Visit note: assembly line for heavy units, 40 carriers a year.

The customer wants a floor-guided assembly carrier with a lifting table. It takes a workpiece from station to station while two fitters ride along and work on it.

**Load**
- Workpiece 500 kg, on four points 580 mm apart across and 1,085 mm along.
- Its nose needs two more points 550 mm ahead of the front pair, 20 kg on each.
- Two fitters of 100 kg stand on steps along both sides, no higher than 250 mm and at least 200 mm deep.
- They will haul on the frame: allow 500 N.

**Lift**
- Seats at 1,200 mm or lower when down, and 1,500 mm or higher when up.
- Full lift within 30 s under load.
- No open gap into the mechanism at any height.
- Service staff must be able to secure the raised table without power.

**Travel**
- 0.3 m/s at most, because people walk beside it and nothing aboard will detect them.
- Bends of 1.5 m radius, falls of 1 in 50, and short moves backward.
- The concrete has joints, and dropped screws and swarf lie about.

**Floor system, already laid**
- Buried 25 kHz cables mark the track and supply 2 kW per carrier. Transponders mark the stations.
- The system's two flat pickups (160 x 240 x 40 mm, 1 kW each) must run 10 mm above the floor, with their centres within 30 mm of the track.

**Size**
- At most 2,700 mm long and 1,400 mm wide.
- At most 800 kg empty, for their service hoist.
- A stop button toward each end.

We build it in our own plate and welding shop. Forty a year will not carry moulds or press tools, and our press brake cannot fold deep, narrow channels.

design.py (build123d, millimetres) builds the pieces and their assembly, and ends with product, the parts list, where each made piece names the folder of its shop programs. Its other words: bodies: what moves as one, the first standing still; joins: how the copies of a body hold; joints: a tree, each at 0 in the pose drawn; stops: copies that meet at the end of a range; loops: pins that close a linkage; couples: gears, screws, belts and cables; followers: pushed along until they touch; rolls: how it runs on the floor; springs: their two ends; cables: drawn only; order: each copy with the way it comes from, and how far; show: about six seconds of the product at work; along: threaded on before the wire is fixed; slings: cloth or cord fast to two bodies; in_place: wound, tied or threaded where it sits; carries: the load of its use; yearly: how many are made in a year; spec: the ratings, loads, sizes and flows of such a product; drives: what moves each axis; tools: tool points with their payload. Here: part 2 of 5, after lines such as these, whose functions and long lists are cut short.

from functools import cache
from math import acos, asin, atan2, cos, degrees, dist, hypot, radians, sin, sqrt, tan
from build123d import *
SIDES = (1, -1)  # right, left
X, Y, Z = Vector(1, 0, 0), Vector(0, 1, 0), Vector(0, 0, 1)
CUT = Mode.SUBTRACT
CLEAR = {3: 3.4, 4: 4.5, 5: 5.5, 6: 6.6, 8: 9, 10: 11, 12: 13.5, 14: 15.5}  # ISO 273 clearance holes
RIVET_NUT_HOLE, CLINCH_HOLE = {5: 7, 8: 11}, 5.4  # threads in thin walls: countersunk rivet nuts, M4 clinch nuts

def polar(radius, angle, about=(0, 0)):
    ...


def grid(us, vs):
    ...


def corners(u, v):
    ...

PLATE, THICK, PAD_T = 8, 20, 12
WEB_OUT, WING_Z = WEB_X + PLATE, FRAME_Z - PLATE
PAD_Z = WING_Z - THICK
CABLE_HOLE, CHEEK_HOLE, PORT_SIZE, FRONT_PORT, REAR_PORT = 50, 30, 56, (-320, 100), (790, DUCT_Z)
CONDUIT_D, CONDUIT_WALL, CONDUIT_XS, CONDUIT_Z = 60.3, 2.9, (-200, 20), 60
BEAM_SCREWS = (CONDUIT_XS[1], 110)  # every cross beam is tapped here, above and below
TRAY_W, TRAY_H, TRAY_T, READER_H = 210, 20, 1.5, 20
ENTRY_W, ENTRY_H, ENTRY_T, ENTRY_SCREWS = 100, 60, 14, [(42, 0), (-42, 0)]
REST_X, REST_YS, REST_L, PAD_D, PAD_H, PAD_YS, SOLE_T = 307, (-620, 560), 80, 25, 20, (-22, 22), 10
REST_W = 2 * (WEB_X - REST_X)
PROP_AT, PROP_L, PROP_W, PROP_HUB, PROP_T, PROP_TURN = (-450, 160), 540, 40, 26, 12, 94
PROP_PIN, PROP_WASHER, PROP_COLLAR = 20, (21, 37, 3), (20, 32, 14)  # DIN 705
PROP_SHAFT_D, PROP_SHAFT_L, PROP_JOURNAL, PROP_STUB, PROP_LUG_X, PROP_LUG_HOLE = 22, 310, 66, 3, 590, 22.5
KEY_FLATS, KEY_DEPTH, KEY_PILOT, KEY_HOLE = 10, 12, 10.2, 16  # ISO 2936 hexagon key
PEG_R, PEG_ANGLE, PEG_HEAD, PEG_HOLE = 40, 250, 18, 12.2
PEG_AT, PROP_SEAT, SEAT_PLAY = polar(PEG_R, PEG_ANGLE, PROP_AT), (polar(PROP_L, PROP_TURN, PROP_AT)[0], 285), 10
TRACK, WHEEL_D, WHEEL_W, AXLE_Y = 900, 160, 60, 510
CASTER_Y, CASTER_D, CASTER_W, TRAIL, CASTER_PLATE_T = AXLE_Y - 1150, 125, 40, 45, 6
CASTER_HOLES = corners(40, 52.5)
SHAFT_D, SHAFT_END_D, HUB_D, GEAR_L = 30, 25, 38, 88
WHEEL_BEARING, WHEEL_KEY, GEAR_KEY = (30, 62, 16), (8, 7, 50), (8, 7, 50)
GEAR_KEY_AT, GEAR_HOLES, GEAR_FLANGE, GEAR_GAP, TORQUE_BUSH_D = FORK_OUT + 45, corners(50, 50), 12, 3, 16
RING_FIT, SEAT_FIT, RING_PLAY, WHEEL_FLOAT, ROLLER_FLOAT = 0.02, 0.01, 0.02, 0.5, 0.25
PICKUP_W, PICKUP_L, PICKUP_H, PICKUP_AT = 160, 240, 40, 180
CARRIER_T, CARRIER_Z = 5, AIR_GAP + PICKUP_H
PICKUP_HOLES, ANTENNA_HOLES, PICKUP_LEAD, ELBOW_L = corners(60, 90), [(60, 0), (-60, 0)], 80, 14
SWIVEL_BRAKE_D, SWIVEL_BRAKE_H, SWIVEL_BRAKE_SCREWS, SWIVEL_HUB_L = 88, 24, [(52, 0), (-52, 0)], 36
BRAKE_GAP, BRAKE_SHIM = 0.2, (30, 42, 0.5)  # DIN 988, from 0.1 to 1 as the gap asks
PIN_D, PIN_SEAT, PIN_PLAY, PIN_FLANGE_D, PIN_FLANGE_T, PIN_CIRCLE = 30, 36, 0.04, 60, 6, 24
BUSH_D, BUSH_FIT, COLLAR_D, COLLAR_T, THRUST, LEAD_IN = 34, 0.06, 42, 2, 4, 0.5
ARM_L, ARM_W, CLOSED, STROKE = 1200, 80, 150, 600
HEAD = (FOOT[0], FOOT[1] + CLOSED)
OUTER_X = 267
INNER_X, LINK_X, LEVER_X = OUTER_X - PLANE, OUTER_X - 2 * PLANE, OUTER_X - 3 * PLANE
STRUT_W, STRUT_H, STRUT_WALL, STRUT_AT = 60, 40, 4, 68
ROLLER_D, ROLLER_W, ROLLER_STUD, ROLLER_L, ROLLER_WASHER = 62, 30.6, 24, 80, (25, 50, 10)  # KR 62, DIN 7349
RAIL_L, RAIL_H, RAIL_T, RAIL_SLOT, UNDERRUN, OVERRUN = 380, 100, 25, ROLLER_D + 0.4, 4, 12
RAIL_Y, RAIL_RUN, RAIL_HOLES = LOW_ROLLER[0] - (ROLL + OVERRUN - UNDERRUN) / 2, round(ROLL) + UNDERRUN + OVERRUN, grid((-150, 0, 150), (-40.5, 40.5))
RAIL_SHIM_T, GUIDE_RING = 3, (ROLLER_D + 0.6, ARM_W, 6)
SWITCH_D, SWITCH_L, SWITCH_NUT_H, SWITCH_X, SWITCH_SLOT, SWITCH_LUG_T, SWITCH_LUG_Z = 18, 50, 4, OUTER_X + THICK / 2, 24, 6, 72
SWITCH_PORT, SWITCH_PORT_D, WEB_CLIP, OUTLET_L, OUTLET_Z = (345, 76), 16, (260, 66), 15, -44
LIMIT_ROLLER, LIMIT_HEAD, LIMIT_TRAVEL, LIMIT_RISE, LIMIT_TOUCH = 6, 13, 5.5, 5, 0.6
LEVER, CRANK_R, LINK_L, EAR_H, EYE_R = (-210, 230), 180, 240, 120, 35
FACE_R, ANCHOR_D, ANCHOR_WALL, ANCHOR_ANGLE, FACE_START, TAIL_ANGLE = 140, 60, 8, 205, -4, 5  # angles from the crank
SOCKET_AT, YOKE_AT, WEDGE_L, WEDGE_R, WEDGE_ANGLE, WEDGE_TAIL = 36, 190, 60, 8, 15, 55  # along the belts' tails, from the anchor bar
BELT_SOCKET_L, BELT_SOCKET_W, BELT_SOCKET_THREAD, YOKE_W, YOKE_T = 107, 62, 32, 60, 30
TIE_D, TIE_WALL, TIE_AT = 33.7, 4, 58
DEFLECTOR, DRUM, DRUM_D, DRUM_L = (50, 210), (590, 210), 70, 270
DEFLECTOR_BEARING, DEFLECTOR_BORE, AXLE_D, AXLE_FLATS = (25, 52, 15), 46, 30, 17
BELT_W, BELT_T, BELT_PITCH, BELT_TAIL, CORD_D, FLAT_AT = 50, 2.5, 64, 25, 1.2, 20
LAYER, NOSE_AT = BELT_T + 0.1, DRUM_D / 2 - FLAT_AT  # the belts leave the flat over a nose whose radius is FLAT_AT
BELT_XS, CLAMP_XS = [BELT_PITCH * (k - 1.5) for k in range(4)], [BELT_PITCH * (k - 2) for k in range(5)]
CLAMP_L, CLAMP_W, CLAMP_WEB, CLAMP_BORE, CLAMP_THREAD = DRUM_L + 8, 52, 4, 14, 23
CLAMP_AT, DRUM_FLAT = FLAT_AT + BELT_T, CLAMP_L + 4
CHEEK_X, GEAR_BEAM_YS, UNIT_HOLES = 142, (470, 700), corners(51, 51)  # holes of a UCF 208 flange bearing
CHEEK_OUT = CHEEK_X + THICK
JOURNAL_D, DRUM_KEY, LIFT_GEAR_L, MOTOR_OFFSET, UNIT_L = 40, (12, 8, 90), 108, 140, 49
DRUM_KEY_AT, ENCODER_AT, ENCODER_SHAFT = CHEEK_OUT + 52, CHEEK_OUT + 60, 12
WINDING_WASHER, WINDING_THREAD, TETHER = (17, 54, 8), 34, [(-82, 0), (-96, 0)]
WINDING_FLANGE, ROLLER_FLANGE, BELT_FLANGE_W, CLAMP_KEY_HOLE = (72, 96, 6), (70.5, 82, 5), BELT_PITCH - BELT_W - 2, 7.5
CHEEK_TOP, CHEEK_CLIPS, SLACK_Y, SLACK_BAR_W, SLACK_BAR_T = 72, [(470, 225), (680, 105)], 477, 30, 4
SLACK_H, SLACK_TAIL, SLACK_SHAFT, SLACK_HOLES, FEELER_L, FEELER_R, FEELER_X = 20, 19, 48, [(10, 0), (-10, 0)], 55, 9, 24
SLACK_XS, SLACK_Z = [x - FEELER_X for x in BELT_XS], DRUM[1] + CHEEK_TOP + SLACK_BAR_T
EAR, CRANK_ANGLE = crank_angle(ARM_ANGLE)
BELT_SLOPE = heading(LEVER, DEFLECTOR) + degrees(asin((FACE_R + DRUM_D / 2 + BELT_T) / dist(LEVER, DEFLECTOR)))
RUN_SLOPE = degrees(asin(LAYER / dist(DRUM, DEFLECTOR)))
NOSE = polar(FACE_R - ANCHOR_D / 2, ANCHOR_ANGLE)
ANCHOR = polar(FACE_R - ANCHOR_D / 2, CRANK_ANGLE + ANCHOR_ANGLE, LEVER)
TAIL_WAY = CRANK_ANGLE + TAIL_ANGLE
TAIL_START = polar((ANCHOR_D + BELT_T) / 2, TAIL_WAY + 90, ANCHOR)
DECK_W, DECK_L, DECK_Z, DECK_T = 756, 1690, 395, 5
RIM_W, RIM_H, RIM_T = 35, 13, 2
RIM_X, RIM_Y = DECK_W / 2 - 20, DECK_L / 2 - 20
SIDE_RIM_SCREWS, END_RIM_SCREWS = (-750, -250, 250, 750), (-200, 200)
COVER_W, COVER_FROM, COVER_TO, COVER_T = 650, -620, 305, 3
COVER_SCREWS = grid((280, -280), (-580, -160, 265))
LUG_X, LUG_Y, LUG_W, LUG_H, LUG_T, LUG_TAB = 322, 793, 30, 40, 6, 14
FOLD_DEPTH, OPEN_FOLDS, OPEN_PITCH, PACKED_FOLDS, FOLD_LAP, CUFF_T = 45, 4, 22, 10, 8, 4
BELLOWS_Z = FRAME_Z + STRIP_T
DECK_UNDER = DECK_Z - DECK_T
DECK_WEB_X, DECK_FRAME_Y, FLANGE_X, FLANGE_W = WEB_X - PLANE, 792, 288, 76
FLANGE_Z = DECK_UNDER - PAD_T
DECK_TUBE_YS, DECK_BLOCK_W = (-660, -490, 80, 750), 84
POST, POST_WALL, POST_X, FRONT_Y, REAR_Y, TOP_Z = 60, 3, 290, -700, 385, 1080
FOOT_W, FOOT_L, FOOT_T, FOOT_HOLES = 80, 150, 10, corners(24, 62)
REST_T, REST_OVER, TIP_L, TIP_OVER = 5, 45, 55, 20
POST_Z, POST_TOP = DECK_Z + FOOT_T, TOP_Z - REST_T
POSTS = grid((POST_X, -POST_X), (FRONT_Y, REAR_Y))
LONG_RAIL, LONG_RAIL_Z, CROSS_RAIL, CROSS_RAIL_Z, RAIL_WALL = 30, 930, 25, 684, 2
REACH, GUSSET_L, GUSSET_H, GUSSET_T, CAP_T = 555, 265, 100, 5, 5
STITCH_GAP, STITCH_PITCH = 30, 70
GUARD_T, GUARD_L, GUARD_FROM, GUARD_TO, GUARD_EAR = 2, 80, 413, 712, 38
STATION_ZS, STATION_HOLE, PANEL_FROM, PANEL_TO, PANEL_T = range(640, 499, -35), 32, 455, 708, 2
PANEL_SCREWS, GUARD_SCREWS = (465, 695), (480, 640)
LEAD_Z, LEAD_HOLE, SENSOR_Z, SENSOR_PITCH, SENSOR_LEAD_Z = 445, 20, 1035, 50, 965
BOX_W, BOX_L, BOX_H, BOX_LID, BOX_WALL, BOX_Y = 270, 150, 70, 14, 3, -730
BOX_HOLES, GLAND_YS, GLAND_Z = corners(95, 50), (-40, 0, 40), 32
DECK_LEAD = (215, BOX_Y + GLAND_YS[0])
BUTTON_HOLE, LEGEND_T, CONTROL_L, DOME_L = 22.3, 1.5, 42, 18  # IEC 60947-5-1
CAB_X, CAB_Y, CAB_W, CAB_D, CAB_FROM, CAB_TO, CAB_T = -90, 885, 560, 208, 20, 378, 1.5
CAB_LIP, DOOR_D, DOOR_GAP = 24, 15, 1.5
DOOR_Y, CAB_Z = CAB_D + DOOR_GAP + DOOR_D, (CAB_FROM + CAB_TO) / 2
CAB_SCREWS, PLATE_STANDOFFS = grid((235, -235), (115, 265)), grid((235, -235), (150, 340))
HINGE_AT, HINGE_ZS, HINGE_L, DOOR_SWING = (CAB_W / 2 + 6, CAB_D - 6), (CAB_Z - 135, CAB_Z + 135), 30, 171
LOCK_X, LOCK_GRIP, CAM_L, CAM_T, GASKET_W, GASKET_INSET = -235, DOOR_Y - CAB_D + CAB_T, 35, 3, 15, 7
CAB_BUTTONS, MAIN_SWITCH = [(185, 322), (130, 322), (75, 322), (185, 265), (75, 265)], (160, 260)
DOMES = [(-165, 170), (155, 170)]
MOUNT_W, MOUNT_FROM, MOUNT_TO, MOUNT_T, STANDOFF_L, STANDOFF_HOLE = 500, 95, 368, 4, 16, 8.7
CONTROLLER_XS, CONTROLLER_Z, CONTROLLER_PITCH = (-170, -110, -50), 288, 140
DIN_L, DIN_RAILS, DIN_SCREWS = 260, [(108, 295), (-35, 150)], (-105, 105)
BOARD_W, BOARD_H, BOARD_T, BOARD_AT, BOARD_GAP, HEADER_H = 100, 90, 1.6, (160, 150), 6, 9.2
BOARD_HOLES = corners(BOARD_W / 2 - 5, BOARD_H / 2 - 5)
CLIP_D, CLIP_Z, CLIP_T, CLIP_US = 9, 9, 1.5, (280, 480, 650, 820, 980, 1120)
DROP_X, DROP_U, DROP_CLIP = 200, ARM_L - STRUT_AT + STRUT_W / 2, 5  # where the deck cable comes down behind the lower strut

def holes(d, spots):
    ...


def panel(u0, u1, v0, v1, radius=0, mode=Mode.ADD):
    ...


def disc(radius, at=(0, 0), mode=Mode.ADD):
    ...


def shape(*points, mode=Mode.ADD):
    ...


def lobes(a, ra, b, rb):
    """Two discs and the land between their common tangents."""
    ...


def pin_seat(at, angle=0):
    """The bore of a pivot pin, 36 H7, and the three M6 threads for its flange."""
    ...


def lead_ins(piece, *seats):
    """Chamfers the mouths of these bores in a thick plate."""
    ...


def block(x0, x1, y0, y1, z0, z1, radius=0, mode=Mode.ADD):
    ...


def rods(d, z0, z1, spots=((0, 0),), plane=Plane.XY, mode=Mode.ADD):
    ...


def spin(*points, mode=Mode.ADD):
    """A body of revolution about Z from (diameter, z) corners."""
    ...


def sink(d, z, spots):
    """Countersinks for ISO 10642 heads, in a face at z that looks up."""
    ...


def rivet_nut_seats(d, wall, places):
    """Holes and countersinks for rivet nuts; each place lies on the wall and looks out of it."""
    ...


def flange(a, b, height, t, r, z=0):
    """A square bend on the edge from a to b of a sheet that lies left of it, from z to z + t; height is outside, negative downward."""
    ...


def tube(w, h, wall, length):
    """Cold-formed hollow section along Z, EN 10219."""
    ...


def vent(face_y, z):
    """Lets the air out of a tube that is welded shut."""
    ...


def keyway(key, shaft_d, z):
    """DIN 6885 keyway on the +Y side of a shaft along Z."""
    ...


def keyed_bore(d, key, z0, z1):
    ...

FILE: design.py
def make_outer_arm():
    with BuildPart() as arm:
        with BuildSketch():
            with Locations((ARM_L / 2, 0)):
                SlotCenterToCenter(ARM_L, ARM_W)
            holes(BUSH_D, [(0, 0)])
            pin_seat((ARM_L / 2, 0))
            holes(ROLLER_STUD, [(ARM_L, 0)])
        extrude(amount=THICK)
        lead_ins(arm, BUSH_D, PIN_SEAT, ROLLER_STUD)
        rods(5, -ARM_W / 2, 12 - ARM_W / 2, [(u, THICK / 2) for u in CLIP_US], Plane.XZ, CUT)
    return arm.part


def strut(half):
    with BuildPart() as tie:
        tube(STRUT_W, STRUT_H, STRUT_WALL, 2 * half)
        vent(STRUT_H, half)
    return tie.part


def make_inner_strut():
    return strut(INNER_X)


def make_outer_strut():
    with BuildPart() as tie:
        add(strut(OUTER_X))
        rods(5, 0, -STRUT_H, [(0, OUTER_X + DECK_LEAD[0])], Plane.XZ, CUT)
        rods(5, 0, STRUT_W, [(DROP_CLIP, OUTER_X + DROP_X)], Plane.YZ, CUT)
    return tie.part


def rail_plate(t, slot, hole):
    with BuildPart() as plate:
        with BuildSketch():
            RectangleRounded(RAIL_L, RAIL_H, 6)
            SlotCenterToCenter(RAIL_RUN, slot, mode=CUT)
            holes(hole, RAIL_HOLES)
        extrude(amount=t)
    return plate.part


def make_guide_rail():
    return rail_plate(RAIL_T, RAIL_SLOT, 8)


def make_rail_shim():
    return rail_plate(RAIL_SHIM_T, ROLLER_D + 2, CLEAR[8])


def make_guide_ring():
    """Rides on a track roller, and takes the side thrust between the arm and the rail's face."""
    return make_ring(*GUIDE_RING)


def make_service_prop():
    """Its two fingers meet a peg in the side web. With the deck raised it is turned up to 4 degrees past upright,
    where its weight keeps it on the peg, and the deck is let down on it."""
    face = PEG_HEAD / 2
    with BuildPart() as prop:
        with BuildSketch():
            disc(PROP_HUB + 1)
            panel(0, PROP_L, -PROP_W / 2, PROP_W / 2)
            disc(PROP_W / 2, (PROP_L, 0))
            for s, turn in zip(SIDES, (0, PROP_TURN)):
                with Locations(Rot(0, 0, PEG_ANGLE - turn)):
                    shape((0, s * face), (PEG_R + 6, s * face), (PEG_R + 2, s * (face + 13)), (10, s * (face + 15)))
            panel(-6, PROP_W, PROP_HUB, PROP_W, mode=CUT)
            holes(PROP_PIN, [(0, 0)])
        extrude(amount=PROP_T)
        rods(CLEAR[6], 0, -PROP_HUB, [(0, PROP_T / 2)], Plane.XZ, CUT)
    return prop.part


def make_prop_shaft():
    """From the prop out to the skirt, where a hexagon key turns it from outside with 5 N m. A collar sets its end play on the web as it comes."""
    d = PROP_PIN - 0.05
    with BuildPart() as shaft:
        spin((0, 0), (d - 2, 0), (d, 1), (d, PROP_JOURNAL), (PROP_SHAFT_D, PROP_JOURNAL + 1), (PROP_SHAFT_D, PROP_SHAFT_L), (0, PROP_SHAFT_L))
        rods(6, -PROP_SHAFT_D, PROP_SHAFT_D, [(0, PROP_STUB + PROP_T / 2)], Plane.XZ, CUT)
        rods(KEY_PILOT, PROP_SHAFT_L - KEY_DEPTH - 4, PROP_SHAFT_L, mode=CUT)
        hexagon(KEY_FLATS, PROP_SHAFT_L - KEY_DEPTH, PROP_SHAFT_L, CUT)
    return shaft.part


def make_lever_plate():
    """About the lever's pivot, with the crank along +X."""
    rim = FACE_R + 8
    with BuildPart() as plate:
        with BuildSketch():
            disc(rim)
            shape((0, 0), polar(2 * rim, ANCHOR_ANGLE), polar(3 * rim, 270), (2 * rim, 0), mode=Mode.INTERSECT)
            lobes((0, 0), 42, NOSE, ANCHOR_D / 2 + 8)
            lobes((0, 0), 42, (CRANK_R, 0), EYE_R)
            shape((0, 0), polar(rim, -52), polar(EYE_R, -52, (CRANK_R, 0)), (CRANK_R, 0))
            pin_seat((0, 0))
            pin_seat((CRANK_R, 0))
            holes(50, [polar(88, angle) for angle in (250, 297)])
        extrude(amount=THICK)
        lead_ins(plate, PIN_SEAT)
    return plate.part


FACE_END = ANCHOR_ANGLE - 360 + degrees(acos(((FACE_R - PLATE)**2 + hypot(*NOSE)**2 - (ANCHOR_D / 2)**2) / (2 * (FACE_R - PLATE) * hypot(*NOSE))))


def make_lever_face():
    """Its end butts on the anchor bar. The vee between them is welded from plate to plate and dressed flush under the belts."""
    with BuildPart() as face:
        with BuildSketch():
            disc(FACE_R)
            disc(FACE_R - PLATE, mode=CUT)
            shape((0, 0), polar(2 * FACE_R, FACE_END), polar(3 * FACE_R, (FACE_END + FACE_START) / 2), polar(2 * FACE_R, FACE_START), mode=Mode.INTERSECT)
        extrude(amount=2 * LEVER_X)
    return face.part


def make_anchor_bar():
    """The round nose over which the belts turn from the lever's face to their sockets."""
    with BuildPart() as bar:
        rods(ANCHOR_D, 0, 2 * LEVER_X)
        rods(ANCHOR_D - 2 * ANCHOR_WALL, 0, 2 * LEVER_X, mode=CUT)
        vent(ANCHOR_D / 2, LEVER_X)
    return bar.part


def make_belt_yoke():
    """Each belt hangs on it by a bolt of its own, which is set until all four pull alike and then locked by its nut."""
    with BuildPart() as yoke:
        with BuildSketch():
            Rectangle(YOKE_W, YOKE_T)
        extrude(amount=2 * LEVER_X)
        rods(CLEAR[12], -YOKE_W, YOKE_W, [(0, LEVER_X + x) for x in BELT_XS], Plane.YZ, CUT)
    return yoke.part


def make_belt_clamp():
    """A segment that makes the barrel round again over the belts' tails; X along the shaft, from the shaft's axis."""
    spots = [(x, 0) for x in CLAMP_XS]
    with BuildPart() as clamp:
        with BuildSketch(Plane.YZ):
            disc(DRUM_D / 2)
            panel(-CLAMP_W / 2, CLAMP_W / 2, CLAMP_AT, DRUM_D, mode=Mode.INTERSECT)
        extrude(amount=CLAMP_L / 2, both=True)
        rods(CLEAR[8], CLAMP_AT, DRUM_D, spots, mode=CUT)
        rods(CLAMP_BORE, CLAMP_AT + CLAMP_WEB, DRUM_D, spots, mode=CUT)
    return clamp.part


def make_link():
    with BuildPart() as link:
        with BuildSketch():
            lobes((0, 0), EYE_R - 3, (LINK_L, 0), EYE_R)
            holes(BUSH_D, [(0, 0)])
            pin_seat((LINK_L, 0))
        extrude(amount=THICK)
        lead_ins(link, BUSH_D, PIN_SEAT)
    return link.part


def make_link_tie():
    with BuildPart() as tie:
        rods(TIE_D, 0, 2 * LINK_X)
        rods(TIE_D - 2 * TIE_WALL, 0, 2 * LINK_X, mode=CUT)
        vent(TIE_D, LINK_X)
    return tie.part


DEFLECTOR_END = LINK_X - 4
DEFLECTOR_SEAT = DEFLECTOR_END - DEFLECTOR_BEARING[2]
AXLE_SHOULDER = DEFLECTOR_SEAT - ROLLER_FLOAT


def make_deflection_roller():
    seat = DEFLECTOR_BEARING[1] - RING_FIT
    half = [(DEFLECTOR_BORE, DEFLECTOR_SEAT), (seat, DEFLECTOR_SEAT), (seat, DEFLECTOR_END - 0.5), (seat + 1, DEFLECTOR_END), (DRUM_D, DEFLECTOR_END)]
    with BuildPart() as roller:
        spin(*half, *[(d, -z) for d, z in half[::-1]])
    return roller.part


def make_roller_axle():
    d, end = DEFLECTOR_BEARING[0] - RING_PLAY, LINK_X + THICK
    half = [(AXLE_D, AXLE_SHOULDER), (d, AXLE_SHOULDER), (d, end - 1), (d - 2, end), (0, end)]
    with BuildPart() as axle:
        spin(*half, *[(d, -z) for d, z in half[::-1]])
        for s, t in grid(SIDES, SIDES):
            block(-d, d, t * AXLE_FLATS / 2, t * d, s * (LINK_X - 1), s * end, mode=CUT)
        rods(CLEAR[8], -d, d, [(0, s * (LINK_X + THICK / 2)) for s in SIDES], Plane.XZ, CUT)
    return axle.part


def make_winding_shaft():
    """Along Z from its middle, with the gearbox at +Z."""
    end, barrel, bearing_end, tail = CHEEK_OUT + LIFT_GEAR_L - 3, CHEEK_X - 2, -CHEEK_OUT - UNIT_L - 2, -ENCODER_AT - 30
    with BuildPart() as shaft:
        spin((0, tail), (ENCODER_SHAFT - 1, tail), (ENCODER_SHAFT, tail + 0.5), (ENCODER_SHAFT, bearing_end), (JOURNAL_D - 2, bearing_end), (JOURNAL_D, bearing_end + 1),
             (JOURNAL_D, -CHEEK_OUT), (48, -CHEEK_OUT), (48, -barrel), (DRUM_D, -barrel), (DRUM_D, barrel), (48, barrel), (48, CHEEK_OUT),
             (JOURNAL_D, CHEEK_OUT), (JOURNAL_D, end - 1), (JOURNAL_D - 2, end), (0, end))
        rods(16, end - WINDING_THREAD, end, mode=CUT)
        with BuildSketch(Plane.XY.offset(-DRUM_FLAT / 2)):  # the flat for the belts' tails, and its nose
            panel(-DRUM_D, DRUM_D, FLAT_AT, DRUM_D)
            panel(-DRUM_D, -NOSE_AT, 0, FLAT_AT)
            disc(FLAT_AT, (-NOSE_AT, 0), CUT)
        extrude(amount=DRUM_FLAT, mode=CUT)
        rods(8, -FLAT_AT, CLAMP_THREAD - FLAT_AT, [(0, z) for z in CLAMP_XS], Plane.XZ, CUT)
        keyway(DRUM_KEY, JOURNAL_D, DRUM_KEY_AT)
    return shaft.part


def make_winding_washer():
    return make_ring(*WINDING_WASHER)


def belt_flange(bore, outside, screw):
    """A ring with bevelled flanks that lead the belts in; its set screw stands along +X."""
    half, bevel = BELT_FLANGE_W / 2, (outside - bore) / 6
    with BuildPart() as ring:
        spin((bore, -half), (outside - 2 * bevel, -half), (outside, 1 - half), (outside, half - 1), (outside - 2 * bevel, half), (bore, half))
        rods(screw, 0, outside, plane=Plane.YZ, mode=CUT)
    return ring.part


def make_winding_flange():
    """It stands 12 over the barrel, and the three layers 7.7; a key reaches the clamp's screw through it."""
    with BuildPart() as ring:
        add(belt_flange(*WINDING_FLANGE))
        rods(CLAMP_KEY_HOLE, 0, -WINDING_FLANGE[1], plane=Plane.XZ, mode=CUT)
    return ring.part


def make_roller_flange():
    return belt_flange(*ROLLER_FLANGE)


SLACK_BAR_SCREWS = [(s * (CHEEK_X + THICK / 2), 0) for s in SIDES]
SLACK_SCREWS = [(x + u, v) for x in SLACK_XS for u, v in SLACK_HOLES]


def make_switch_bar():
    """Bridges the gear cheeks and carries a slack switch over each belt."""
    with BuildPart() as bar:
        with BuildSketch():
            RectangleRounded(2 * CHEEK_OUT - 4, SLACK_BAR_W, 3)
            holes(CLEAR[6], SLACK_BAR_SCREWS)
            holes(4, SLACK_SCREWS)
        extrude(amount=SLACK_BAR_T)
    return bar.part


# Deck

def make_deck_web():
    front, foot, waist = HEAD[0] + DECK_BLOCK_W / 2, WING_Z + PAD_H + SOLE_T, FLANGE_Z - 70
    with BuildPart() as web:
        with BuildSketch():
            shape((front, FLANGE_Z), (front, HEAD[1] - EYE_R), (REST_YS[0] - REST_L / 2, foot), (REST_YS[0] + REST_L / 2, foot), (REST_YS[0] + 100, waist), (-40, waist),
                  (RAIL_Y - RAIL_L / 2, foot), (REST_YS[1] + REST_L / 2, foot), (DECK_FRAME_Y, waist + 20), (DECK_FRAME_Y, FLANGE_Z))
            holes(CLEAR[8], [(RAIL_Y + u, HEAD[1] + v) for u, v in RAIL_HOLES])
        extrude(amount=PLATE)
    return web.part


def make_deck_sole():
    """Spreads a web's load over two rest pads."""
    with BuildPart() as sole:
        block(-REST_W / 2, REST_W / 2, -REST_L / 2, REST_L / 2, 0, SOLE_T, 3)
    return sole.part


def make_prop_seat():
    """From the flat root of the notch, below the deck's web; the prop's tip may stand 10 mm off either way."""
    root = PROP_W / 2 + 1
    with BuildPart() as seat:
        with BuildSketch():
            shape((-46, -30), (46, -30), (46, 10), (30, 60), (-30, 60), (-46, 10))
            with BuildSketch(mode=CUT):
                panel(-SEAT_PLAY, SEAT_PLAY, -60, 0)
                for s in SIDES:
                    lobes((s * SEAT_PLAY, -root), root, (s * SEAT_PLAY, -60), 32)
        extrude(amount=THICK)
    return seat.part


def make_deck_flange():
    """Drawn as the right one; turned over, it is the left."""
    with BuildPart() as bar:
        with BuildSketch():
            panel(FLANGE_X - FLANGE_W / 2, FLANGE_X + FLANGE_W / 2, -DECK_FRAME_Y, DECK_FRAME_Y)
            holes(10, [(x + u, y + v) for x, y in POSTS if x > 0 for u, v in FOOT_HOLES])
            holes(6, [spot for spot in COVER_SCREWS if spot[0] > 0])
            holes(5, [spot for spot in DECK_SCREWS if spot[0] > 0])
        extrude(amount=PAD_T)
    return bar.part


def make_head_block():
    with BuildPart() as head:
        with BuildSketch():
            panel(-DECK_BLOCK_W / 2, DECK_BLOCK_W / 2, -ARM_W / 2, FLANGE_Z - HEAD[1])
            pin_seat((0, 0), 90)
        extrude(amount=THICK)
        lead_ins(head, PIN_SEAT)
    return head.part


def make_deck_tube():
    return strut(DECK_WEB_X)


RIM_SCREWS = grid((RIM_X, -RIM_X), SIDE_RIM_SCREWS) + grid(END_RIM_SCREWS, (RIM_Y, -RIM_Y))
DECK_SCREWS = [(x, y + v) for x, y in POSTS for v in (40, -40)]  # they keep the deck plate on its frame when the fixture is changed
FOOT_BOLTS = [(x + u, y + v) for x, y in POSTS for u, v in FOOT_HOLES]
LUGS = [Location((s * LUG_X, t * LUG_Y), 45 * s * t) for s, t in grid(SIDES, SIDES)]
BOX_SCREWS = [(u, BOX_Y + v) for u, v in BOX_HOLES]


def make_deck_plate():
    with BuildPart() as deck:
        with BuildSketch():
            RectangleRounded(DECK_W - 9, DECK_L - 9, 3)
            panel(-240, 240, COVER_FROM + 30, COVER_TO - 30, 30, CUT)  # service opening
            holes(CLEAR[10], FOOT_BOLTS)
            holes(CLEAR[6], COVER_SCREWS)
            holes(CLEAR[5], DECK_SCREWS)
            holes(4, RIM_SCREWS)
            holes(5, BOX_SCREWS)
            with Locations(*LUGS):
                Rectangle(LUG_TAB + 0.2, LUG_T + 0.2, mode=CUT)
            holes(LEAD_HOLE, [DECK_LEAD])
        extrude(amount=DECK_T)
        sink(5, DECK_T, DECK_SCREWS)
    return deck.part


def make_deck_cover():
    with BuildPart() as cover:
        with BuildSketch():
            panel(-COVER_W / 2, COVER_W / 2, COVER_FROM, COVER_TO, 3)
            holes(CLEAR[6], COVER_SCREWS)
        extrude(amount=COVER_T)
    return cover.part


def make_deck_lug():
    with BuildPart() as lug:
        with BuildSketch():
            panel(-LUG_W / 2, LUG_W / 2, 0, LUG_H - LUG_W / 2)
            panel(-LUG_TAB / 2, LUG_TAB / 2, 0.5 - DECK_T, 0)  # locates it for welding
            disc(LUG_W / 2, (0, LUG_H - LUG_W / 2))
            holes(14, [(0, LUG_H - LUG_W / 2)])
        extrude(amount=LUG_T)
    return lug.part


def rim(length, screws):
    """A mitred edge angle along X, with its outer face at y = 0."""
    root, half = 2 * RIM_T, length / 2 - 0.4
    with BuildPart() as angle:
        with BuildSketch():
            shape((root - half, root), (half - root, root), (half - RIM_W, RIM_W), (RIM_W - half, RIM_W))
            holes(CLEAR[4], [(u, DECK_W / 2 - RIM_X) for u in screws])
        extrude(amount=RIM_T)
        flange((root - half, root), (half - root, root), -RIM_H, RIM_T, RIM_T)
    return angle.part


def make_side_rim():
    return rim(DECK_L, SIDE_RIM_SCREWS)


def make_end_rim():
    return rim(DECK_W, END_RIM_SCREWS)


# Fixture

def post_holes(d, face, zs):
    """Holes through the +X (1) or -X (-1) wall of a post, at heights above the floor."""
    rods(d, 0, face * POST, [(0, z - POST_Z) for z in zs], Plane.YZ, CUT)


def post_nuts(face, zs):
    rivet_nut_seats(5, POST_WALL, [on((face * POST / 2, 0, z - POST_Z), face * X) for z in zs])


def make_rear_post():
    with BuildPart() as post:
        tube(POST, POST, POST_WALL, POST_TOP - POST_Z)
    return post.part


def make_station_post():
    with BuildPart() as post:
        add(make_rear_post())
        post_holes(STATION_HOLE, 1, STATION_ZS)
        post_nuts(1, PANEL_SCREWS)
        post_nuts(-1, GUARD_SCREWS)
        post_holes(LEAD_HOLE, -1, [LEAD_Z])
    return post.part


def make_sensor_post():
    with BuildPart() as post:
        add(make_rear_post())
        post_nuts(1, [SENSOR_Z + s * SENSOR_PITCH / 2 for s in SIDES])
        post_holes(LEAD_HOLE, 1, [LEAD_Z, SENSOR_LEAD_Z])
    return post.part


def make_post_foot():
    with BuildPart() as foot:
        with BuildSketch():
            RectangleRounded(FOOT_W, FOOT_L, 4)
            holes(CLEAR[10], FOOT_HOLES)
            holes(20, [(0, 0)])  # drains the post
        extrude(amount=FOOT_T)
    return foot.part


def make_long_rail():
    with BuildPart() as rail:
        tube(LONG_RAIL, LONG_RAIL, RAIL_WALL, REAR_Y - FRONT_Y - POST)
        vent(LONG_RAIL, 40)
    return rail.part


def make_cross_rail():
    with BuildPart() as rail:
        tube(CROSS_RAIL, CROSS_RAIL, RAIL_WALL, 2 * POST_X - POST)
        vent(CROSS_RAIL, 40)
    return rail.part


def make_cantilever():
    with BuildPart() as arm:
        tube(POST, POST, POST_WALL, REACH)
    return arm.part


def make_gusset():
    with BuildPart() as gusset:
        with BuildSketch():
            shape((0, 0), (-GUSSET_L, 0), (-GUSSET_L, -18), (-45, -GUSSET_H), (0, -GUSSET_H))
            with Locations(*[(k * STITCH_PITCH - GUSSET_L / 2, 0) for k in (-1, 0, 1)]):  # the open seam between four stitch welds
                Rectangle(STITCH_GAP, 4, mode=CUT)
        extrude(amount=GUSSET_T)
    return gusset.part


def make_rest_plate():
    with BuildPart() as plate:
        block(-POST / 2, POST / 2 + REST_OVER, -POST / 2, POST / 2, 0, REST_T, 3)
    return plate.part


def make_rest_gusset():
    with BuildPart() as gusset:
        with BuildSketch():
            shape((0, 0), (REST_OVER - 5, 0), (REST_OVER - 5, -6), (6, -REST_OVER), (0, -REST_OVER))
        extrude(amount=GUSSET_T)
    return gusset.part


def make_tip_plate():
    with BuildPart() as plate:
        block(-POST / 2, POST / 2 + TIP_OVER, -TIP_L / 2, TIP_L / 2, 0, REST_T, 3)
    return plate.part


def make_tip_cap():
    """Shuts a cantilever and props the overhang of its tip plate."""
    with BuildPart() as cap:
        with BuildSketch():
            shape((-POST / 2, -POST / 2), (POST / 2, -POST / 2), (POST / 2, -10), (POST / 2 + TIP_OVER, POST / 2), (POST / 2 + TIP_OVER, POST / 2 + REST_T),
                  (-POST / 2, POST / 2 + REST_T))
        extrude(amount=CAP_T)
    return cap.part


def guard_side(depth):
    """One wall of the guard, as the height above the floor and the way out from its back; its ear shields the stop button."""
    tip, wall = POST + GUARD_T + GUARD_EAR, POST + 10
    with BuildSketch() as side:
        shape((GUARD_FROM, depth), (GUARD_TO, depth), (GUARD_TO, tip), (GUARD_TO - 78, tip), (GUARD_TO - 100, wall), (GUARD_FROM, wall))
        fillet([v for v in side.vertices() if v.Y > wall + 1], 24)
    return side.sketch


def make_station_guard():
    """Its back lies on the post's inner face, X along the carrier and Y the height above the floor."""
    near = GUARD_T - POST / 2
    with BuildPart() as guard:
        with BuildSketch():
            panel(near, GUARD_L - POST / 2, GUARD_FROM, GUARD_TO)
            panel(-CROSS_RAIL / 2 - 4, CROSS_RAIL / 2 + 4, CROSS_RAIL_Z - CROSS_RAIL / 2 - 4, GUARD_TO, mode=CUT)
            holes(CLEAR[5], [(0, z) for z in GUARD_SCREWS])
            holes(LEAD_HOLE, [(0, LEAD_Z)])
        extrude(amount=GUARD_T)
        flange((near, GUARD_TO), (near, GUARD_FROM), POST, GUARD_T, GUARD_T)
        extrude(Plane.YZ.offset(near - 2 * GUARD_T) * guard_side(POST), amount=GUARD_T)
    return guard.part


def make_station_cheek():
    """The guard's second wall is welded on, since the channel is too deep for the brake."""
    with BuildPart() as cheek:
        extrude(guard_side(0), amount=GUARD_T)
    return cheek.part


def make_station_lid():
    with BuildPart() as lid:
        block(-POST / 2, POST / 2 + 8, POST / 2 + 0.5, GUARD_L - POST / 2, 0, GUARD_T)
    return lid.part


def make_button_panel():
    with BuildPart() as plate:
        with BuildSketch():
            panel(2 - POST / 2, GUARD_L - POST / 2 - 2, PANEL_FROM, PANEL_TO, 2)
            holes(BUTTON_HOLE, [(0, z) for z in STATION_ZS])
            holes(CLEAR[5], [(0, z) for z in PANEL_SCREWS])
        extrude(amount=PANEL_T)
    return plate.part


# Cabinet

def make_cabinet_shell():
    """Back, sides and door lips in one sheet, standing as it does on the carrier."""
    z0, z1, half = CAB_FROM + CAB_T, CAB_TO - CAB_T, CAB_W / 2
    with BuildPart() as shell:
        with BuildSketch(Plane.XY.offset(z0)):
            panel(-half, half, 0, CAB_D, 2 * CAB_T)
            panel(CAB_T - half, half - CAB_T, CAB_T, CAB_D - CAB_T, CAB_T, CUT)
            panel(CAB_LIP - half, half - CAB_LIP, CAB_D / 2, CAB_D + 1, mode=CUT)
        extrude(amount=z1 - z0)
        rods(CLEAR[8], 0, -CAB_T, CAB_SCREWS, Plane.XZ, CUT)
        rods(CABLE_HOLE, 0, -CAB_T, [(x - CAB_X, CONDUIT_Z) for x in CONDUIT_XS], Plane.XZ, CUT)
        rods(CLINCH_HOLE, 0, -CAB_T, [(x - CAB_X + u, CONDUIT_Z + v) for x, (u, v) in grid(CONDUIT_XS, ENTRY_SCREWS)], Plane.XZ, CUT)
        rods(STANDOFF_HOLE, 0, -CAB_T, PLATE_STANDOFFS, Plane.XZ, CUT)
        rods(BUTTON_HOLE, -half, CAB_T - half, CAB_BUTTONS, Plane.YZ, CUT)
        rods(BUTTON_HOLE, half - CAB_T, half, [MAIN_SWITCH], Plane.YZ, CUT)
    return shell.part

def cabinet_end(way):
    """Floor (1) or roof (-1), with the lip that completes the frame for the door's gasket."""
    half, root = CAB_W / 2 - CAB_LIP, CAB_D - 2 * CAB_T
    with BuildPart() as end:
        with BuildSketch():
            panel(-CAB_W / 2, CAB_W / 2, 0, CAB_D, 2 * CAB_T)
            panel(-half, half, root, CAB_D, mode=CUT)
            for s in SIDES:
                panel(s * half, s * (half - CAB_T), root - CAB_T, root, mode=CUT)  # bend relief, welded shut
        extrude(amount=CAB_T)
        flange((half - CAB_T, root), (CAB_T - half, root), way * CAB_LIP, CAB_T, CAB_T)
    return end.part


def make_cabinet_floor():
    return cabinet_end(1)


def make_cabinet_roof():
    with BuildPart() as roof:
        add(cabinet_end(-1))
        rods(BUTTON_HOLE, 0, CAB_T, DOMES, mode=CUT)
    return roof.part


def make_cabinet_door():
    w, h = CAB_W / 2 - 2 * CAB_T, (CAB_TO - CAB_FROM) / 2 - 2 * CAB_T
    with BuildPart() as door:
        with BuildSketch():
            Rectangle(2 * w, 2 * h)
            holes(BUTTON_HOLE, [(LOCK_X, 0)])
        extrude(amount=CAB_T)
        for a, b in (((1 - w, -h), (w - 1, -h)), ((w, 1 - h), (w, h - 1)), ((w - 1, h), (1 - w, h)), ((-w, h - 1), (-w, 1 - h))):
            flange(a, b, DOOR_D, CAB_T, CAB_T)
    return door.part


def make_mounting_plate():
    """X across the carrier, Y the height above the floor"""
    with BuildPart() as plate:
        with BuildSketch():
            panel(-MOUNT_W / 2, MOUNT_W / 2, MOUNT_FROM, MOUNT_TO, 4)
            holes(CLEAR[6], PLATE_STANDOFFS)
            holes(4, MOUNT_SCREWS)
            holes(3, [(BOARD_AT[0] + u, BOARD_AT[1] + v) for u, v in BOARD_HOLES])
        extrude(amount=MOUNT_T)
    return plate.part


CONTROLLER_SCREWS = [(x, CONTROLLER_Z + s * CONTROLLER_PITCH / 2) for x in CONTROLLER_XS for s in SIDES]
DIN_RAIL_SCREWS = [(x + u, z) for x, z in DIN_RAILS for u in DIN_SCREWS]
MOUNT_SCREWS = CONTROLLER_SCREWS + DIN_RAIL_SCREWS


def make_brake_board():
    with BuildPart() as board:
        with BuildSketch():
            Rectangle(BOARD_W, BOARD_H)
            holes(3.2, BOARD_HOLES)
        extrude(amount=BOARD_T)
    return board.part


# Bought: fasteners

HEAD_D = {3: 5.5, 4: 7, 5: 8.5, 6: 10, 8: 13, 10: 16, 12: 18}
SPANNER = {8: 13, 10: 16, 12: 18, 14: 21, 16: 24, 18: 24, 24: 36}


def hexagon(flats, z0, z1, mode=Mode.ADD):
    with BuildSketch(Plane.XY.offset(z0)) as plan:
        RegularPolygon(flats / 2, 6, major_radius=False)
    extrude(plan.sketch, amount=z1 - z0, mode=mode)


@cache
def make_cap_screw(d, length):
    with BuildPart() as screw:
        spin((0, -length), (d, -length), (d, 0), (HEAD_D[d], 0), (HEAD_D[d], d), (0, d))
        hexagon(0.8 * d, 0.45 * d, d, CUT)
    return screw.part


@cache
def make_button_screw(d, length):
    head, high = {4: 7.6, 5: 9.5, 6: 10.5}[d], 0.55 * d
    with BuildPart() as screw:
        spin((0, -length), (d, -length), (d, 0), (head, 0), (head, 0.25 * high), (0.9 * d, high), (0, high))
        hexagon(0.6 * d, 0.3 * high, high, CUT)
    return screw.part


@cache
def make_sunk_screw(d, length):
    with BuildPart() as screw:
        spin((0, -length), (d, -length), (d, -0.62 * d), (2.24 * d, 0), (0, 0))
        hexagon(0.6 * d, -0.4 * d, 0, CUT)
    return screw.part


@cache
def make_hex_bolt(d, length):
    with BuildPart() as bolt:
        rods(d, -length, 0)
        hexagon(SPANNER[d], 0, 0.63 * d)
    return bolt.part


@cache
def make_nut(d, height):
    with BuildPart() as nut:
        hexagon(SPANNER[d], 0, height)
        rods(d, 0, height, mode=CUT)
    return nut.part


@cache
def make_ring(bore, outside, height):
    """Washers, sleeves and bearing rings."""
    with BuildPart() as ring:
        spin((bore, 0), (outside, 0), (outside, height), (bore, height))
    return ring.part


@cache
def make_bearing_ring(d, parting, width):
    play = 0.05 * (d > parting)
    face, crest, half = parting + 2 * play, parting + 12 + 2 * play, 4 + play
    with BuildPart() as ring:
        spin((d, 0), (face, 0), (face, width / 2 - half), (crest, width / 2 - half), (crest, width / 2 + half), (face, width / 2 + half), (face, width), (d, width))
    return ring.part


@cache
def make_turned(*points):
    """Dowels, rivets, set screws, grommets and buffers."""
    with BuildPart() as piece:
        spin(*points)
    return piece.part


def make_rivet_nut(d, wall):
    """As it is set, with its bulge behind the wall."""
    hole, end = RIVET_NUT_HOLE[d], -wall - 3 - d
    with BuildPart() as nut:
        spin((d + 0.4, 0), (hole + 3, 0), (hole - 0.1, -1.55), (hole - 0.1, -wall), (hole + 2.5, -wall), (hole + 2.5, -wall - 1.5), (hole - 0.1, -wall - 1.5),
             (hole - 0.1, end), (d, end), (d, -wall - 2), (d + 0.4, -wall - 2))
    return nut.part


def make_edge_strip():
    """A rubber channel on the lower half of a cable port in a side web."""
    half = PORT_SIZE / 2
    with BuildPart() as channel:
        for z0, z1, size in ((-1.5, 0, half + 1.5), (0, PLATE, half), (PLATE, PLATE + 1.5, half + 1.5)):
            block(-size, size, -size, size, z0, z1, size - half + 12)
        block(1.5 - half, half - 1.5, 1.5 - half, half - 1.5, -2, PLATE + 2, 10.5, CUT)
        block(-PORT_SIZE, PORT_SIZE, 2, PORT_SIZE, -2, PLATE + 2, mode=CUT)
    return channel.part


def shoulder_screw(d, length, thread, reach):
    """ISO 7379, from the face of its shoulder."""
    with BuildPart() as screw:
        spin((0, -reach), (thread, -reach), (thread, 0), (d, 0), (d, length), (d + 6, length), (d + 6, length + thread - 1), (0, length + thread - 1))
        hexagon(0.6 * thread, length + 3, length + thread, CUT)
    return screw.part


def make_key(size):
    width, height, length = size
    with BuildPart() as key:
        with BuildSketch(Plane.XZ):
            SlotOverall(length, width, rotation=90)
        extrude(amount=-height)
    return key.part


def make_eye_bolt():
    with BuildPart() as bolt:
        spin((0, -20.5), (12, -20.5), (12, 0), (30, 0), (30, 4), (20, 10), (0, 10))
        with Locations((0, 0, 26)):
            Torus(21, 6, rotation=(90, 0, 0))
    return bolt.part


def make_swivel_brake():
    """The coil, from the flange of the pickup boss."""
    with BuildPart() as coil:
        rods(SWIVEL_BRAKE_D, 0, SWIVEL_BRAKE_H)
        block(-60, 60, -12, 12, 0, 4, 6)
        rods(46, 0, SWIVEL_BRAKE_H, mode=CUT)
        rods(CLEAR[5], 0, 4, SWIVEL_BRAKE_SCREWS, mode=CUT)
    return coil.part


def make_set_collar():
    """The brake's hub with its armature, from the face that bears through a shim on the upper bush."""
    armature = SWIVEL_BRAKE_H + BRAKE_GAP - COLLAR_T - BRAKE_SHIM[2]
    with BuildPart() as collar:
        rods(45, 0, SWIVEL_HUB_L)
        rods(SWIVEL_BRAKE_D - 4, armature, armature + 4)
        rods(PIN_D, 0, SWIVEL_HUB_L, mode=CUT)
        rods(8, 0, 25, [(0, SWIVEL_HUB_L - 6)], Plane.YZ, CUT)
    return collar.part


def make_cable_clip(d):
    """A saddle with its tie round a cable or loom of this diameter, from the foot of its screw; the cable runs along Y."""
    middle = CLIP_Z + (d - CLIP_D) / 2
    with BuildPart() as clip:
        block(-7, 7, -7, 15, 0, CLIP_T, 2)
        block(-4, 4, 7, 13, 0, middle)
        rods(d + 3, -13, -7, [(0, middle)], Plane.XZ)
        rods(d + 0.2, -14, -6, [(0, middle)], Plane.XZ, CUT)
        rods(CLEAR[5], 0, CLIP_T, mode=CUT)
    return clip.part


def make_cable_entry(lanes):
    with BuildPart() as entry:
        with BuildSketch():
            RectangleRounded(ENTRY_W, ENTRY_H, 6)
            holes(CLEAR[4], ENTRY_SCREWS)
            for u, v, d in lanes.values():
                holes(d, [(-u, v)])
        extrude(amount=ENTRY_T)
    return entry.part


def make_prop_collar():
    with BuildPart() as collar:
        add(make_ring(*PROP_COLLAR))
        rods(6, 0, PROP_COLLAR[1], [(0, PROP_COLLAR[2] / 2)], Plane.YZ, CUT)
    return collar.part


def hinge_half(way):
    """The pin half (-1) or the socket half (1) of a lift-off hinge, with its weld tail on the -X side."""
    with BuildPart() as half:
        with BuildSketch():
            Circle(5)
            shape((-4, 0), (3, 0), (-2, way * 18), (-6, way * 18), (-6, way * 8))
        extrude(amount=way * HINGE_L)
        rods(6.05, 0, 21, mode=CUT) if way > 0 else rods(6, 0, 20)
    return half.part


def make_door_lock():
    with BuildPart() as housing:
        spin((12.1, -16), (22, -16), (22, 0), (28, 0), (26, 4), (18, 4), (18, -2), (12.1, -2), (12.1, -5), (16, -5), (16, -8), (12.1, -8))
    return housing.part


def make_lock_insert():
    with BuildPart() as insert:
        spin((0, -LOCK_GRIP), (12, -LOCK_GRIP), (12, -7.95), (15.9, -7.95), (15.9, -5.05), (12, -5.05), (12, -2), (0, -2))
        block(-4, 4, -4, 4, 0.2 - LOCK_GRIP - CAM_T, 3)
        rods(5, -LOCK_GRIP - CAM_T, 9 - LOCK_GRIP, mode=CUT)
    return insert.part


def make_door_cam():
    with BuildPart() as cam:
        block(-10, CAM_L, -9, 9, 0, CAM_T, 4)
        block(-4.05, 4.05, -4.05, 4.05, 0, CAM_T, mode=CUT)
    return cam.part


def make_door_gasket():
    """As the shut door squeezes it: by a quarter, from 20 high to 15."""
    w, h = CAB_W - 2 * GASKET_INSET, CAB_TO - CAB_FROM - 2 * GASKET_INSET
    with BuildPart() as gasket:
        with BuildSketch():
            Rectangle(w, h)
            Rectangle(w - 2 * GASKET_W, h - 2 * GASKET_W, mode=CUT)
        extrude(amount=DOOR_Y - CAB_T - CAB_D)
    return gasket.part


def make_gland():
    with BuildPart() as gland:
        spin((10, -8), (16, -8), (16, 0), (15, 0), (15, 5.5), (21, 5.5), (21, 20), (15, 25), (10, 25))
        hexagon(19, 0, 3.5)
        rods(10, 0, 4, mode=CUT)
    return gland.part


# Bought: running gear

def make_wheel_core():
    half = [(SHAFT_D - 5, WHEEL_W / 2), (52, WHEEL_W / 2), (58, 7), (116, 7), (122, WHEEL_W / 2), (WHEEL_D - 26, WHEEL_W / 2)]
    with BuildPart() as core:
        spin(*half, *[(d, -z) for d, z in half[::-1]])
        keyed_bore(SHAFT_D, WHEEL_KEY, -WHEEL_W / 2, WHEEL_W / 2)
    return core.part


def make_tyre(bore, d, width):
    with BuildPart() as tyre:
        spin((bore, -width / 2), (d - 6, -width / 2), (d, 3 - width / 2), (d, width / 2 - 3), (d - 6, width / 2), (bore, width / 2))
    return tyre.part


MOTOR_AT, MOTOR_PLUGS = 52, (-232, -268)


def make_travel_gearmotor():
    """From the swing plate: bevel stage, then along -X the planetary stage, motor, brake and encoder.
    It rides on the wheel shaft, and four rubber bushes in its flange take only the torque."""
    axis = [(0, MOTOR_AT)]
    with BuildPart() as unit:
        block(-62, 62, -62, 62, GEAR_GAP, GEAR_FLANGE, 10)
        block(-42, 42, -42, 42, GEAR_FLANGE, GEAR_L - 2, 8)
        rods(76, -110, -42, axis, Plane.YZ)
        with BuildSketch(Plane.YZ.offset(-110)):
            with Locations(*axis):
                RectangleRounded(80, 80, 12)
        extrude(amount=-105)
        rods(76, -252, -215, axis, Plane.YZ)
        rods(62, -285, -252, axis, Plane.YZ)
        rods(22, -12, MOTOR_AT, [(MOTOR_PLUGS[0], 0)])
        rods(15, -12, MOTOR_AT, [(MOTOR_PLUGS[1], 0)])
        rods(HUB_D + 0.1, 0, GEAR_L, mode=CUT)
        rods(TORQUE_BUSH_D, 0, GEAR_FLANGE, GEAR_HOLES, mode=CUT)
    return unit.part


def make_hollow_shaft(d, outside, length, key):
    with BuildPart() as shaft:
        rods(outside, 0, length)
        keyed_bore(d, key, 0, length)
    return shaft.part


CASTER_AXLE = (TRAIL, CASTER_D / 2 - PAD_Z)


def make_caster_plate():
    with BuildPart() as plate:
        block(-55, 55, -67.5, 67.5, -CASTER_PLATE_T, 0, 10)
        spin((0, 0), (84, 0), (84, -17), (24, -17), (24, -26.1), (36, -26.1), (36, -32), (0, -32))
        rods(CLEAR[10], -CASTER_PLATE_T, 0, CASTER_HOLES, mode=CUT)
    return plate.part


def make_caster_fork():
    leg = CASTER_W / 2 + 0.2
    with BuildPart() as fork:
        rods(92, -26, -17.05)
        with BuildSketch(Plane.YZ):
            shape((-36, -26), (36, -26), polar(18, 15, CASTER_AXLE), polar(18, 215, CASTER_AXLE))
            disc(18, CASTER_AXLE)
        extrude(amount=leg + 6, both=True)
        block(-leg, leg, -80, 80, -PAD_Z, -26, mode=CUT)
        rods(20, -leg - 9, leg + 9, [CASTER_AXLE], Plane.YZ)
        rods(24.1, -26, -17, mode=CUT)
    return fork.part


def make_pickup():
    with BuildPart() as coil:
        block(-PICKUP_W / 2, PICKUP_W / 2, -PICKUP_L / 2, PICKUP_L / 2, 0, PICKUP_H, 10)
        rods(16, PICKUP_H - 10, PICKUP_H, [(0, PICKUP_LEAD - PICKUP_AT)], mode=CUT)
        rods(5, PICKUP_H - 14, PICKUP_H, PICKUP_HOLES, mode=CUT)
    return coil.part


def make_pickup_elbow():
    """From the pickup's top; the lead leaves along +X."""
    outlet = CARRIER_T + CLIP_Z
    with BuildPart() as elbow:
        spin((0, -8), (16, -8), (16, 0), (19, 0), (19, outlet + 5), (15, outlet + 7), (0, outlet + 7))
        rods(12, 0, ELBOW_L, [(0, outlet)], Plane.YZ)
    return elbow.part


def make_track_antenna():
    with BuildPart() as antenna:
        block(-75, 75, -45, 45, 2, PICKUP_H - 8, 6)
        rods(18, 2, PICKUP_H, ANTENNA_HOLES)
        rods(5, PICKUP_H - 14, PICKUP_H, ANTENNA_HOLES, mode=CUT)
    return antenna.part


READER_HOLES = [(s * (BEAM_SCREWS[1] - BEAM_SCREWS[0]) / 2, 0) for s in SIDES]


def make_transponder_reader():
    """From the underside of its cross beam."""
    with BuildPart() as reader:
        block(-55, 55, -30, 30, 0, READER_H, 5)
        rods(CLEAR[5], 0, READER_H, READER_HOLES, mode=CUT)
        rods(10, 10, READER_H, READER_HOLES, mode=CUT)
    return reader.part


# Bought: lift

LIFT_PLUGS, LIFT_MOTOR_END = ((MOTOR_OFFSET, 22), (MOTOR_OFFSET, -22)), -310


def make_lift_gearmotor():
    """From its flange: the parallel-shaft gearbox, and along -Z beside the output the motor, brake and encoder."""
    axis = [(MOTOR_OFFSET, 0)]
    with BuildPart() as unit:
        with BuildSketch():
            RectangleRounded(144, 144, 16)
            lobes((0, 0), 71, axis[0], 62)
        extrude(amount=LIFT_GEAR_L - 4)
        rods(120, -40, 0, axis)
        block(MOTOR_OFFSET - 55, MOTOR_OFFSET + 55, -55, 55, -200, -40, 16)
        rods(104, -250, -200, axis)
        rods(84, LIFT_MOTOR_END + 22, -250, axis)
        rods(24, LIFT_MOTOR_END, -250, LIFT_PLUGS)
        rods(56.1, 0, LIFT_GEAR_L, mode=CUT)
        rods(14, 0, 22, UNIT_HOLES, mode=CUT)
    return unit.part


UNIT_BOSS = 36


def make_flange_bearing():
    with BuildPart() as housing:
        block(-65, 65, -65, 65, 0, 15, 14)
        rods(100, 15, UNIT_BOSS)
        rods(53.1, 0, UNIT_BOSS, mode=CUT)
        rods(16, 0, 15, UNIT_HOLES, mode=CUT)
    return housing.part


def make_flange_bearing_ring():
    with BuildPart() as ring:
        spin((JOURNAL_D + 0.02, 0), (53, 0), (53, UNIT_L), (JOURNAL_D + 0.02, UNIT_L))
        rods(6, 0, 30, [(0, UNIT_L - 6)], Plane.YZ, CUT)
    return ring.part


def make_height_encoder():
    """From the gear cheek, to which its spring tether is screwed beside the flange bearing."""
    face, knee = ENCODER_AT - CHEEK_OUT, TETHER[0][0] + 10
    with BuildPart() as encoder:
        rods(58, face, face + 40)
        block(knee, 0, -8, 8, face, face + 1.5)
        block(knee, knee + 1.5, -8, 8, 0, face)
        block(TETHER[1][0] - 7, knee, -8, 8, 0, 1.5)
        rods(13, 0, 42, [(0, face + 28)], Plane.YZ)
        rods(18.1, face, face + 34, mode=CUT)
        rods(CLEAR[4], 0, 1.5, TETHER, mode=CUT)
    return encoder.part


def make_encoder_shaft():
    face = ENCODER_AT - CHEEK_OUT
    with BuildPart() as shaft:
        spin((ENCODER_SHAFT + 0.02, face - 8), (24, face - 8), (24, face - 0.1), (18, face - 0.1), (18, face + 33.9), (ENCODER_SHAFT + 0.02, face + 33.9))
        rods(4, 0, 15, [(0, face - 4)], Plane.YZ, CUT)
    return shaft.part


def make_proximity_switch():
    """A threaded barrel, from its face; the lead leaves its foot along +Y."""
    with BuildPart() as switch:
        rods(SWITCH_D, -SWITCH_L, 0)
        rods(8, -OUTLET_L, 0, [(0, OUTLET_Z)], Plane.XZ)
    return switch.part


def make_limit_switch():
    with BuildPart() as switch:
        add(make_proximity_switch())
        rods(10.05, -28, 0, mode=CUT)
        rods(14, -11 - LIMIT_TRAVEL, -8, mode=CUT)
    return switch.part


def make_limit_plunger():
    with BuildPart() as plunger:
        spin((0, -21), (10, -21), (10, -11), (13.9, -11), (13.9, -8), (10, -8), (10, LIMIT_HEAD - 1), (0, LIMIT_HEAD - 1))
        rods(2 * LIMIT_ROLLER, -2.5, 2.5, [(0, LIMIT_HEAD)], Plane.YZ)
    return plunger.part


def make_slack_switch():
    """From between its screws; its shaft points to +X."""
    with BuildPart() as switch:
        block(-15, 15, -SLACK_TAIL, SLACK_SHAFT - 10, 0, SLACK_H, 2)
        block(-9, 15, SLACK_SHAFT - 10, SLACK_SHAFT + 10, 0, SLACK_H)
        for d, x0, x1 in ((8.05, -5, 15), (12, 0, 4)):
            rods(d, x0, x1, [(SLACK_SHAFT, SLACK_H / 2)], Plane.YZ, CUT)
        rods(CLEAR[4], 0, SLACK_H, SLACK_HOLES, mode=CUT)
    return switch.part


def make_slack_lever():
    """About its shaft, with its roller toward +X."""
    with BuildPart() as lever:
        with BuildSketch(Plane.XY.offset(FEELER_X - 8)):
            lobes((0, 0), 7, (FEELER_L, 0), 4)
        extrude(amount=4)
        spin((0, -4), (8, -4), (8, 0.05), (11.9, 0.05), (11.9, 3.95), (8, 3.95), (8, FEELER_X - 8), (0, FEELER_X - 8))
        rods(2 * FEELER_R, FEELER_X - 4, FEELER_X + 4, [(FEELER_L, 0)])
    return lever.part


def make_lift_belt():
    """As (y, z), with the deck down: from the clamp a turn and a half round the winding shaft, over the deflection roller,
    and round the lever and its anchor bar to the wedge of its socket."""
    nose, anchored, ends = (DRUM[0], DRUM[1] - NOSE_AT), CRANK_ANGLE + ANCHOR_ANGLE, []
    climb = 270 - degrees(acos((NOSE_AT - LAYER) / NOSE_AT))  # where the second turn leaves the clamp to ride up on the first
    wedge = polar(WEDGE_R + BELT_T / 2, TAIL_WAY - 90, polar(SOCKET_AT + WEDGE_L, TAIL_WAY, TAIL_START))
    with BuildPart() as belt:
        with BuildSketch():
            with BuildLine():
                for over, under in ((0, BELT_T), (BELT_T, 0)):
                    drum = DRUM_D / 2 + over
                    lead_off = CenterArc(nose, FLAT_AT + over, 180, 90)
                    CenterArc(DRUM, drum, 270, 180)
                    first = CenterArc(DRUM, drum, 90, climb - 90)
                    ramp = CenterArc(nose, FLAT_AT + LAYER + over, climb, 270 - climb)
                    second = CenterArc(DRUM, drum + LAYER, 270, 180 + RUN_SLOPE)
                    turn = CenterArc(DEFLECTOR, drum, 90 + RUN_SLOPE, BELT_SLOPE - RUN_SLOPE)
                    face = CenterArc(LEVER, FACE_R + under, 270 + BELT_SLOPE, anchored - 270 - BELT_SLOPE)
                    bar = CenterArc(ANCHOR, ANCHOR_D / 2 + under, anchored, TAIL_WAY + 90 - anchored)
                    loop = CenterArc(wedge, WEDGE_R + under, TAIL_WAY + 90, -180 - WEDGE_ANGLE)
                    start, end = (DRUM[0] - FLAT_AT - over, DRUM[1] + BELT_TAIL), loop @ 1 + (loop % 1) * WEDGE_TAIL
                    for a, b in ((start, lead_off @ 0), (first @ 1, ramp @ 0), (second @ 1, turn @ 0), (turn @ 1, face @ 0), (bar @ 1, loop @ 0), (loop @ 1, end)):
                        Line(a, b)
                    ends.append((start, end))
                for a, b in zip(*ends):
                    Line(a, b)
            make_face()
        extrude(amount=BELT_W / 2, both=True)
    return belt.part


def make_belt_socket():
    """X along the belt from the socket's mouth."""
    head, wall = (WEDGE_L, -WEDGE_R - BELT_T / 2), 5

    def wedge(radius, length, mode):
        foot = polar(radius, -90 - WEDGE_ANGLE, head)
        disc(radius, head, mode)
        shape(head, (head[0], head[1] + radius), (head[0] - length, head[1] + radius), polar(length, 180 - WEDGE_ANGLE, foot), foot, mode=mode)

    with BuildPart() as socket:
        with BuildSketch():
            wedge(WEDGE_R + BELT_T + wall, WEDGE_L, Mode.ADD)
            panel(-WEDGE_L, 0, -WEDGE_L, WEDGE_L, mode=CUT)
        extrude(amount=BELT_SOCKET_W / 2, both=True)
        block(WEDGE_L, BELT_SOCKET_L, -12, 12, -12, 12)
        with BuildSketch():
            wedge(WEDGE_R + BELT_T, WEDGE_L + 5, Mode.ADD)
            wedge(WEDGE_R, WEDGE_TAIL - 5, CUT)
        extrude(amount=BELT_W / 2 + 0.2, both=True, mode=CUT)
        rods(12, BELT_SOCKET_L - BELT_SOCKET_THREAD, BELT_SOCKET_L, plane=Plane.YZ, mode=CUT)
    return socket.part


def make_bellows():
    """Pleated fabric between two stiff cuffs; closed, the top folds hang open and the rest lie packed."""
    top = DECK_UNDER - BELLOWS_Z
    packed = (top - 2 * CUFF_T - OPEN_FOLDS * OPEN_PITCH) / PACKED_FOLDS
    pitches, creases = [packed] * PACKED_FOLDS + [OPEN_PITCH] * OPEN_FOLDS, [(FOLD_DEPTH - FOLD_LAP, CUFF_T)]
    for pitch in pitches:
        z = creases[-1][1]
        creases += [(0, z + pitch / 2), (FOLD_DEPTH - FOLD_LAP, z + pitch)]
    with BuildPart() as bellows:
        for lap, mode in ((0, Mode.ADD), (FOLD_LAP, CUT)):
            for inset, z in creases:
                with BuildSketch(Plane.XY.offset(z)):
                    Rectangle(DECK_W - 4 - 2 * (inset + lap), DECK_L - 4 - 2 * (inset + lap))
            loft(ruled=True, mode=mode)
        for z in (0, top - CUFF_T):
            with BuildSketch(Plane.XY.offset(z)):
                Rectangle(DECK_W - 8, DECK_L - 8)
                Rectangle(DECK_W - 4 - 2 * FOLD_DEPTH, DECK_L - 4 - 2 * FOLD_DEPTH, mode=CUT)
            extrude(amount=CUFF_T)
    return bellows.part


# Bought: electrics

LID_SCREWS = corners(BOX_W / 2 - 9, BOX_L / 2 - 9)
BOX_GLANDS = [(1, y) for y in GLAND_YS] + [(-1, GLAND_YS[-1])]


def make_deck_box():
    top = BOX_H - BOX_LID
    with BuildPart() as box:
        block(-BOX_W / 2, BOX_W / 2, -BOX_L / 2, BOX_L / 2, 0, top, 4)
        block(BOX_WALL - BOX_W / 2, BOX_W / 2 - BOX_WALL, BOX_WALL - BOX_L / 2, BOX_L / 2 - BOX_WALL, BOX_WALL, top, 2, CUT)
        rods(14, BOX_WALL, top, LID_SCREWS)
        block(-20, 20, -55, 55, BOX_WALL, GLAND_Z + 10, 3)  # terminal strip
        rods(4, top - 14, top, LID_SCREWS, mode=CUT)
        rods(CLEAR[5], 0, BOX_WALL, BOX_HOLES, mode=CUT)
        for s, y in BOX_GLANDS + [(-1, GLAND_YS[0])]:
            rods(16, s * (BOX_W / 2 - BOX_WALL), s * BOX_W / 2, [(y, GLAND_Z)], Plane.YZ, CUT)
    return box.part
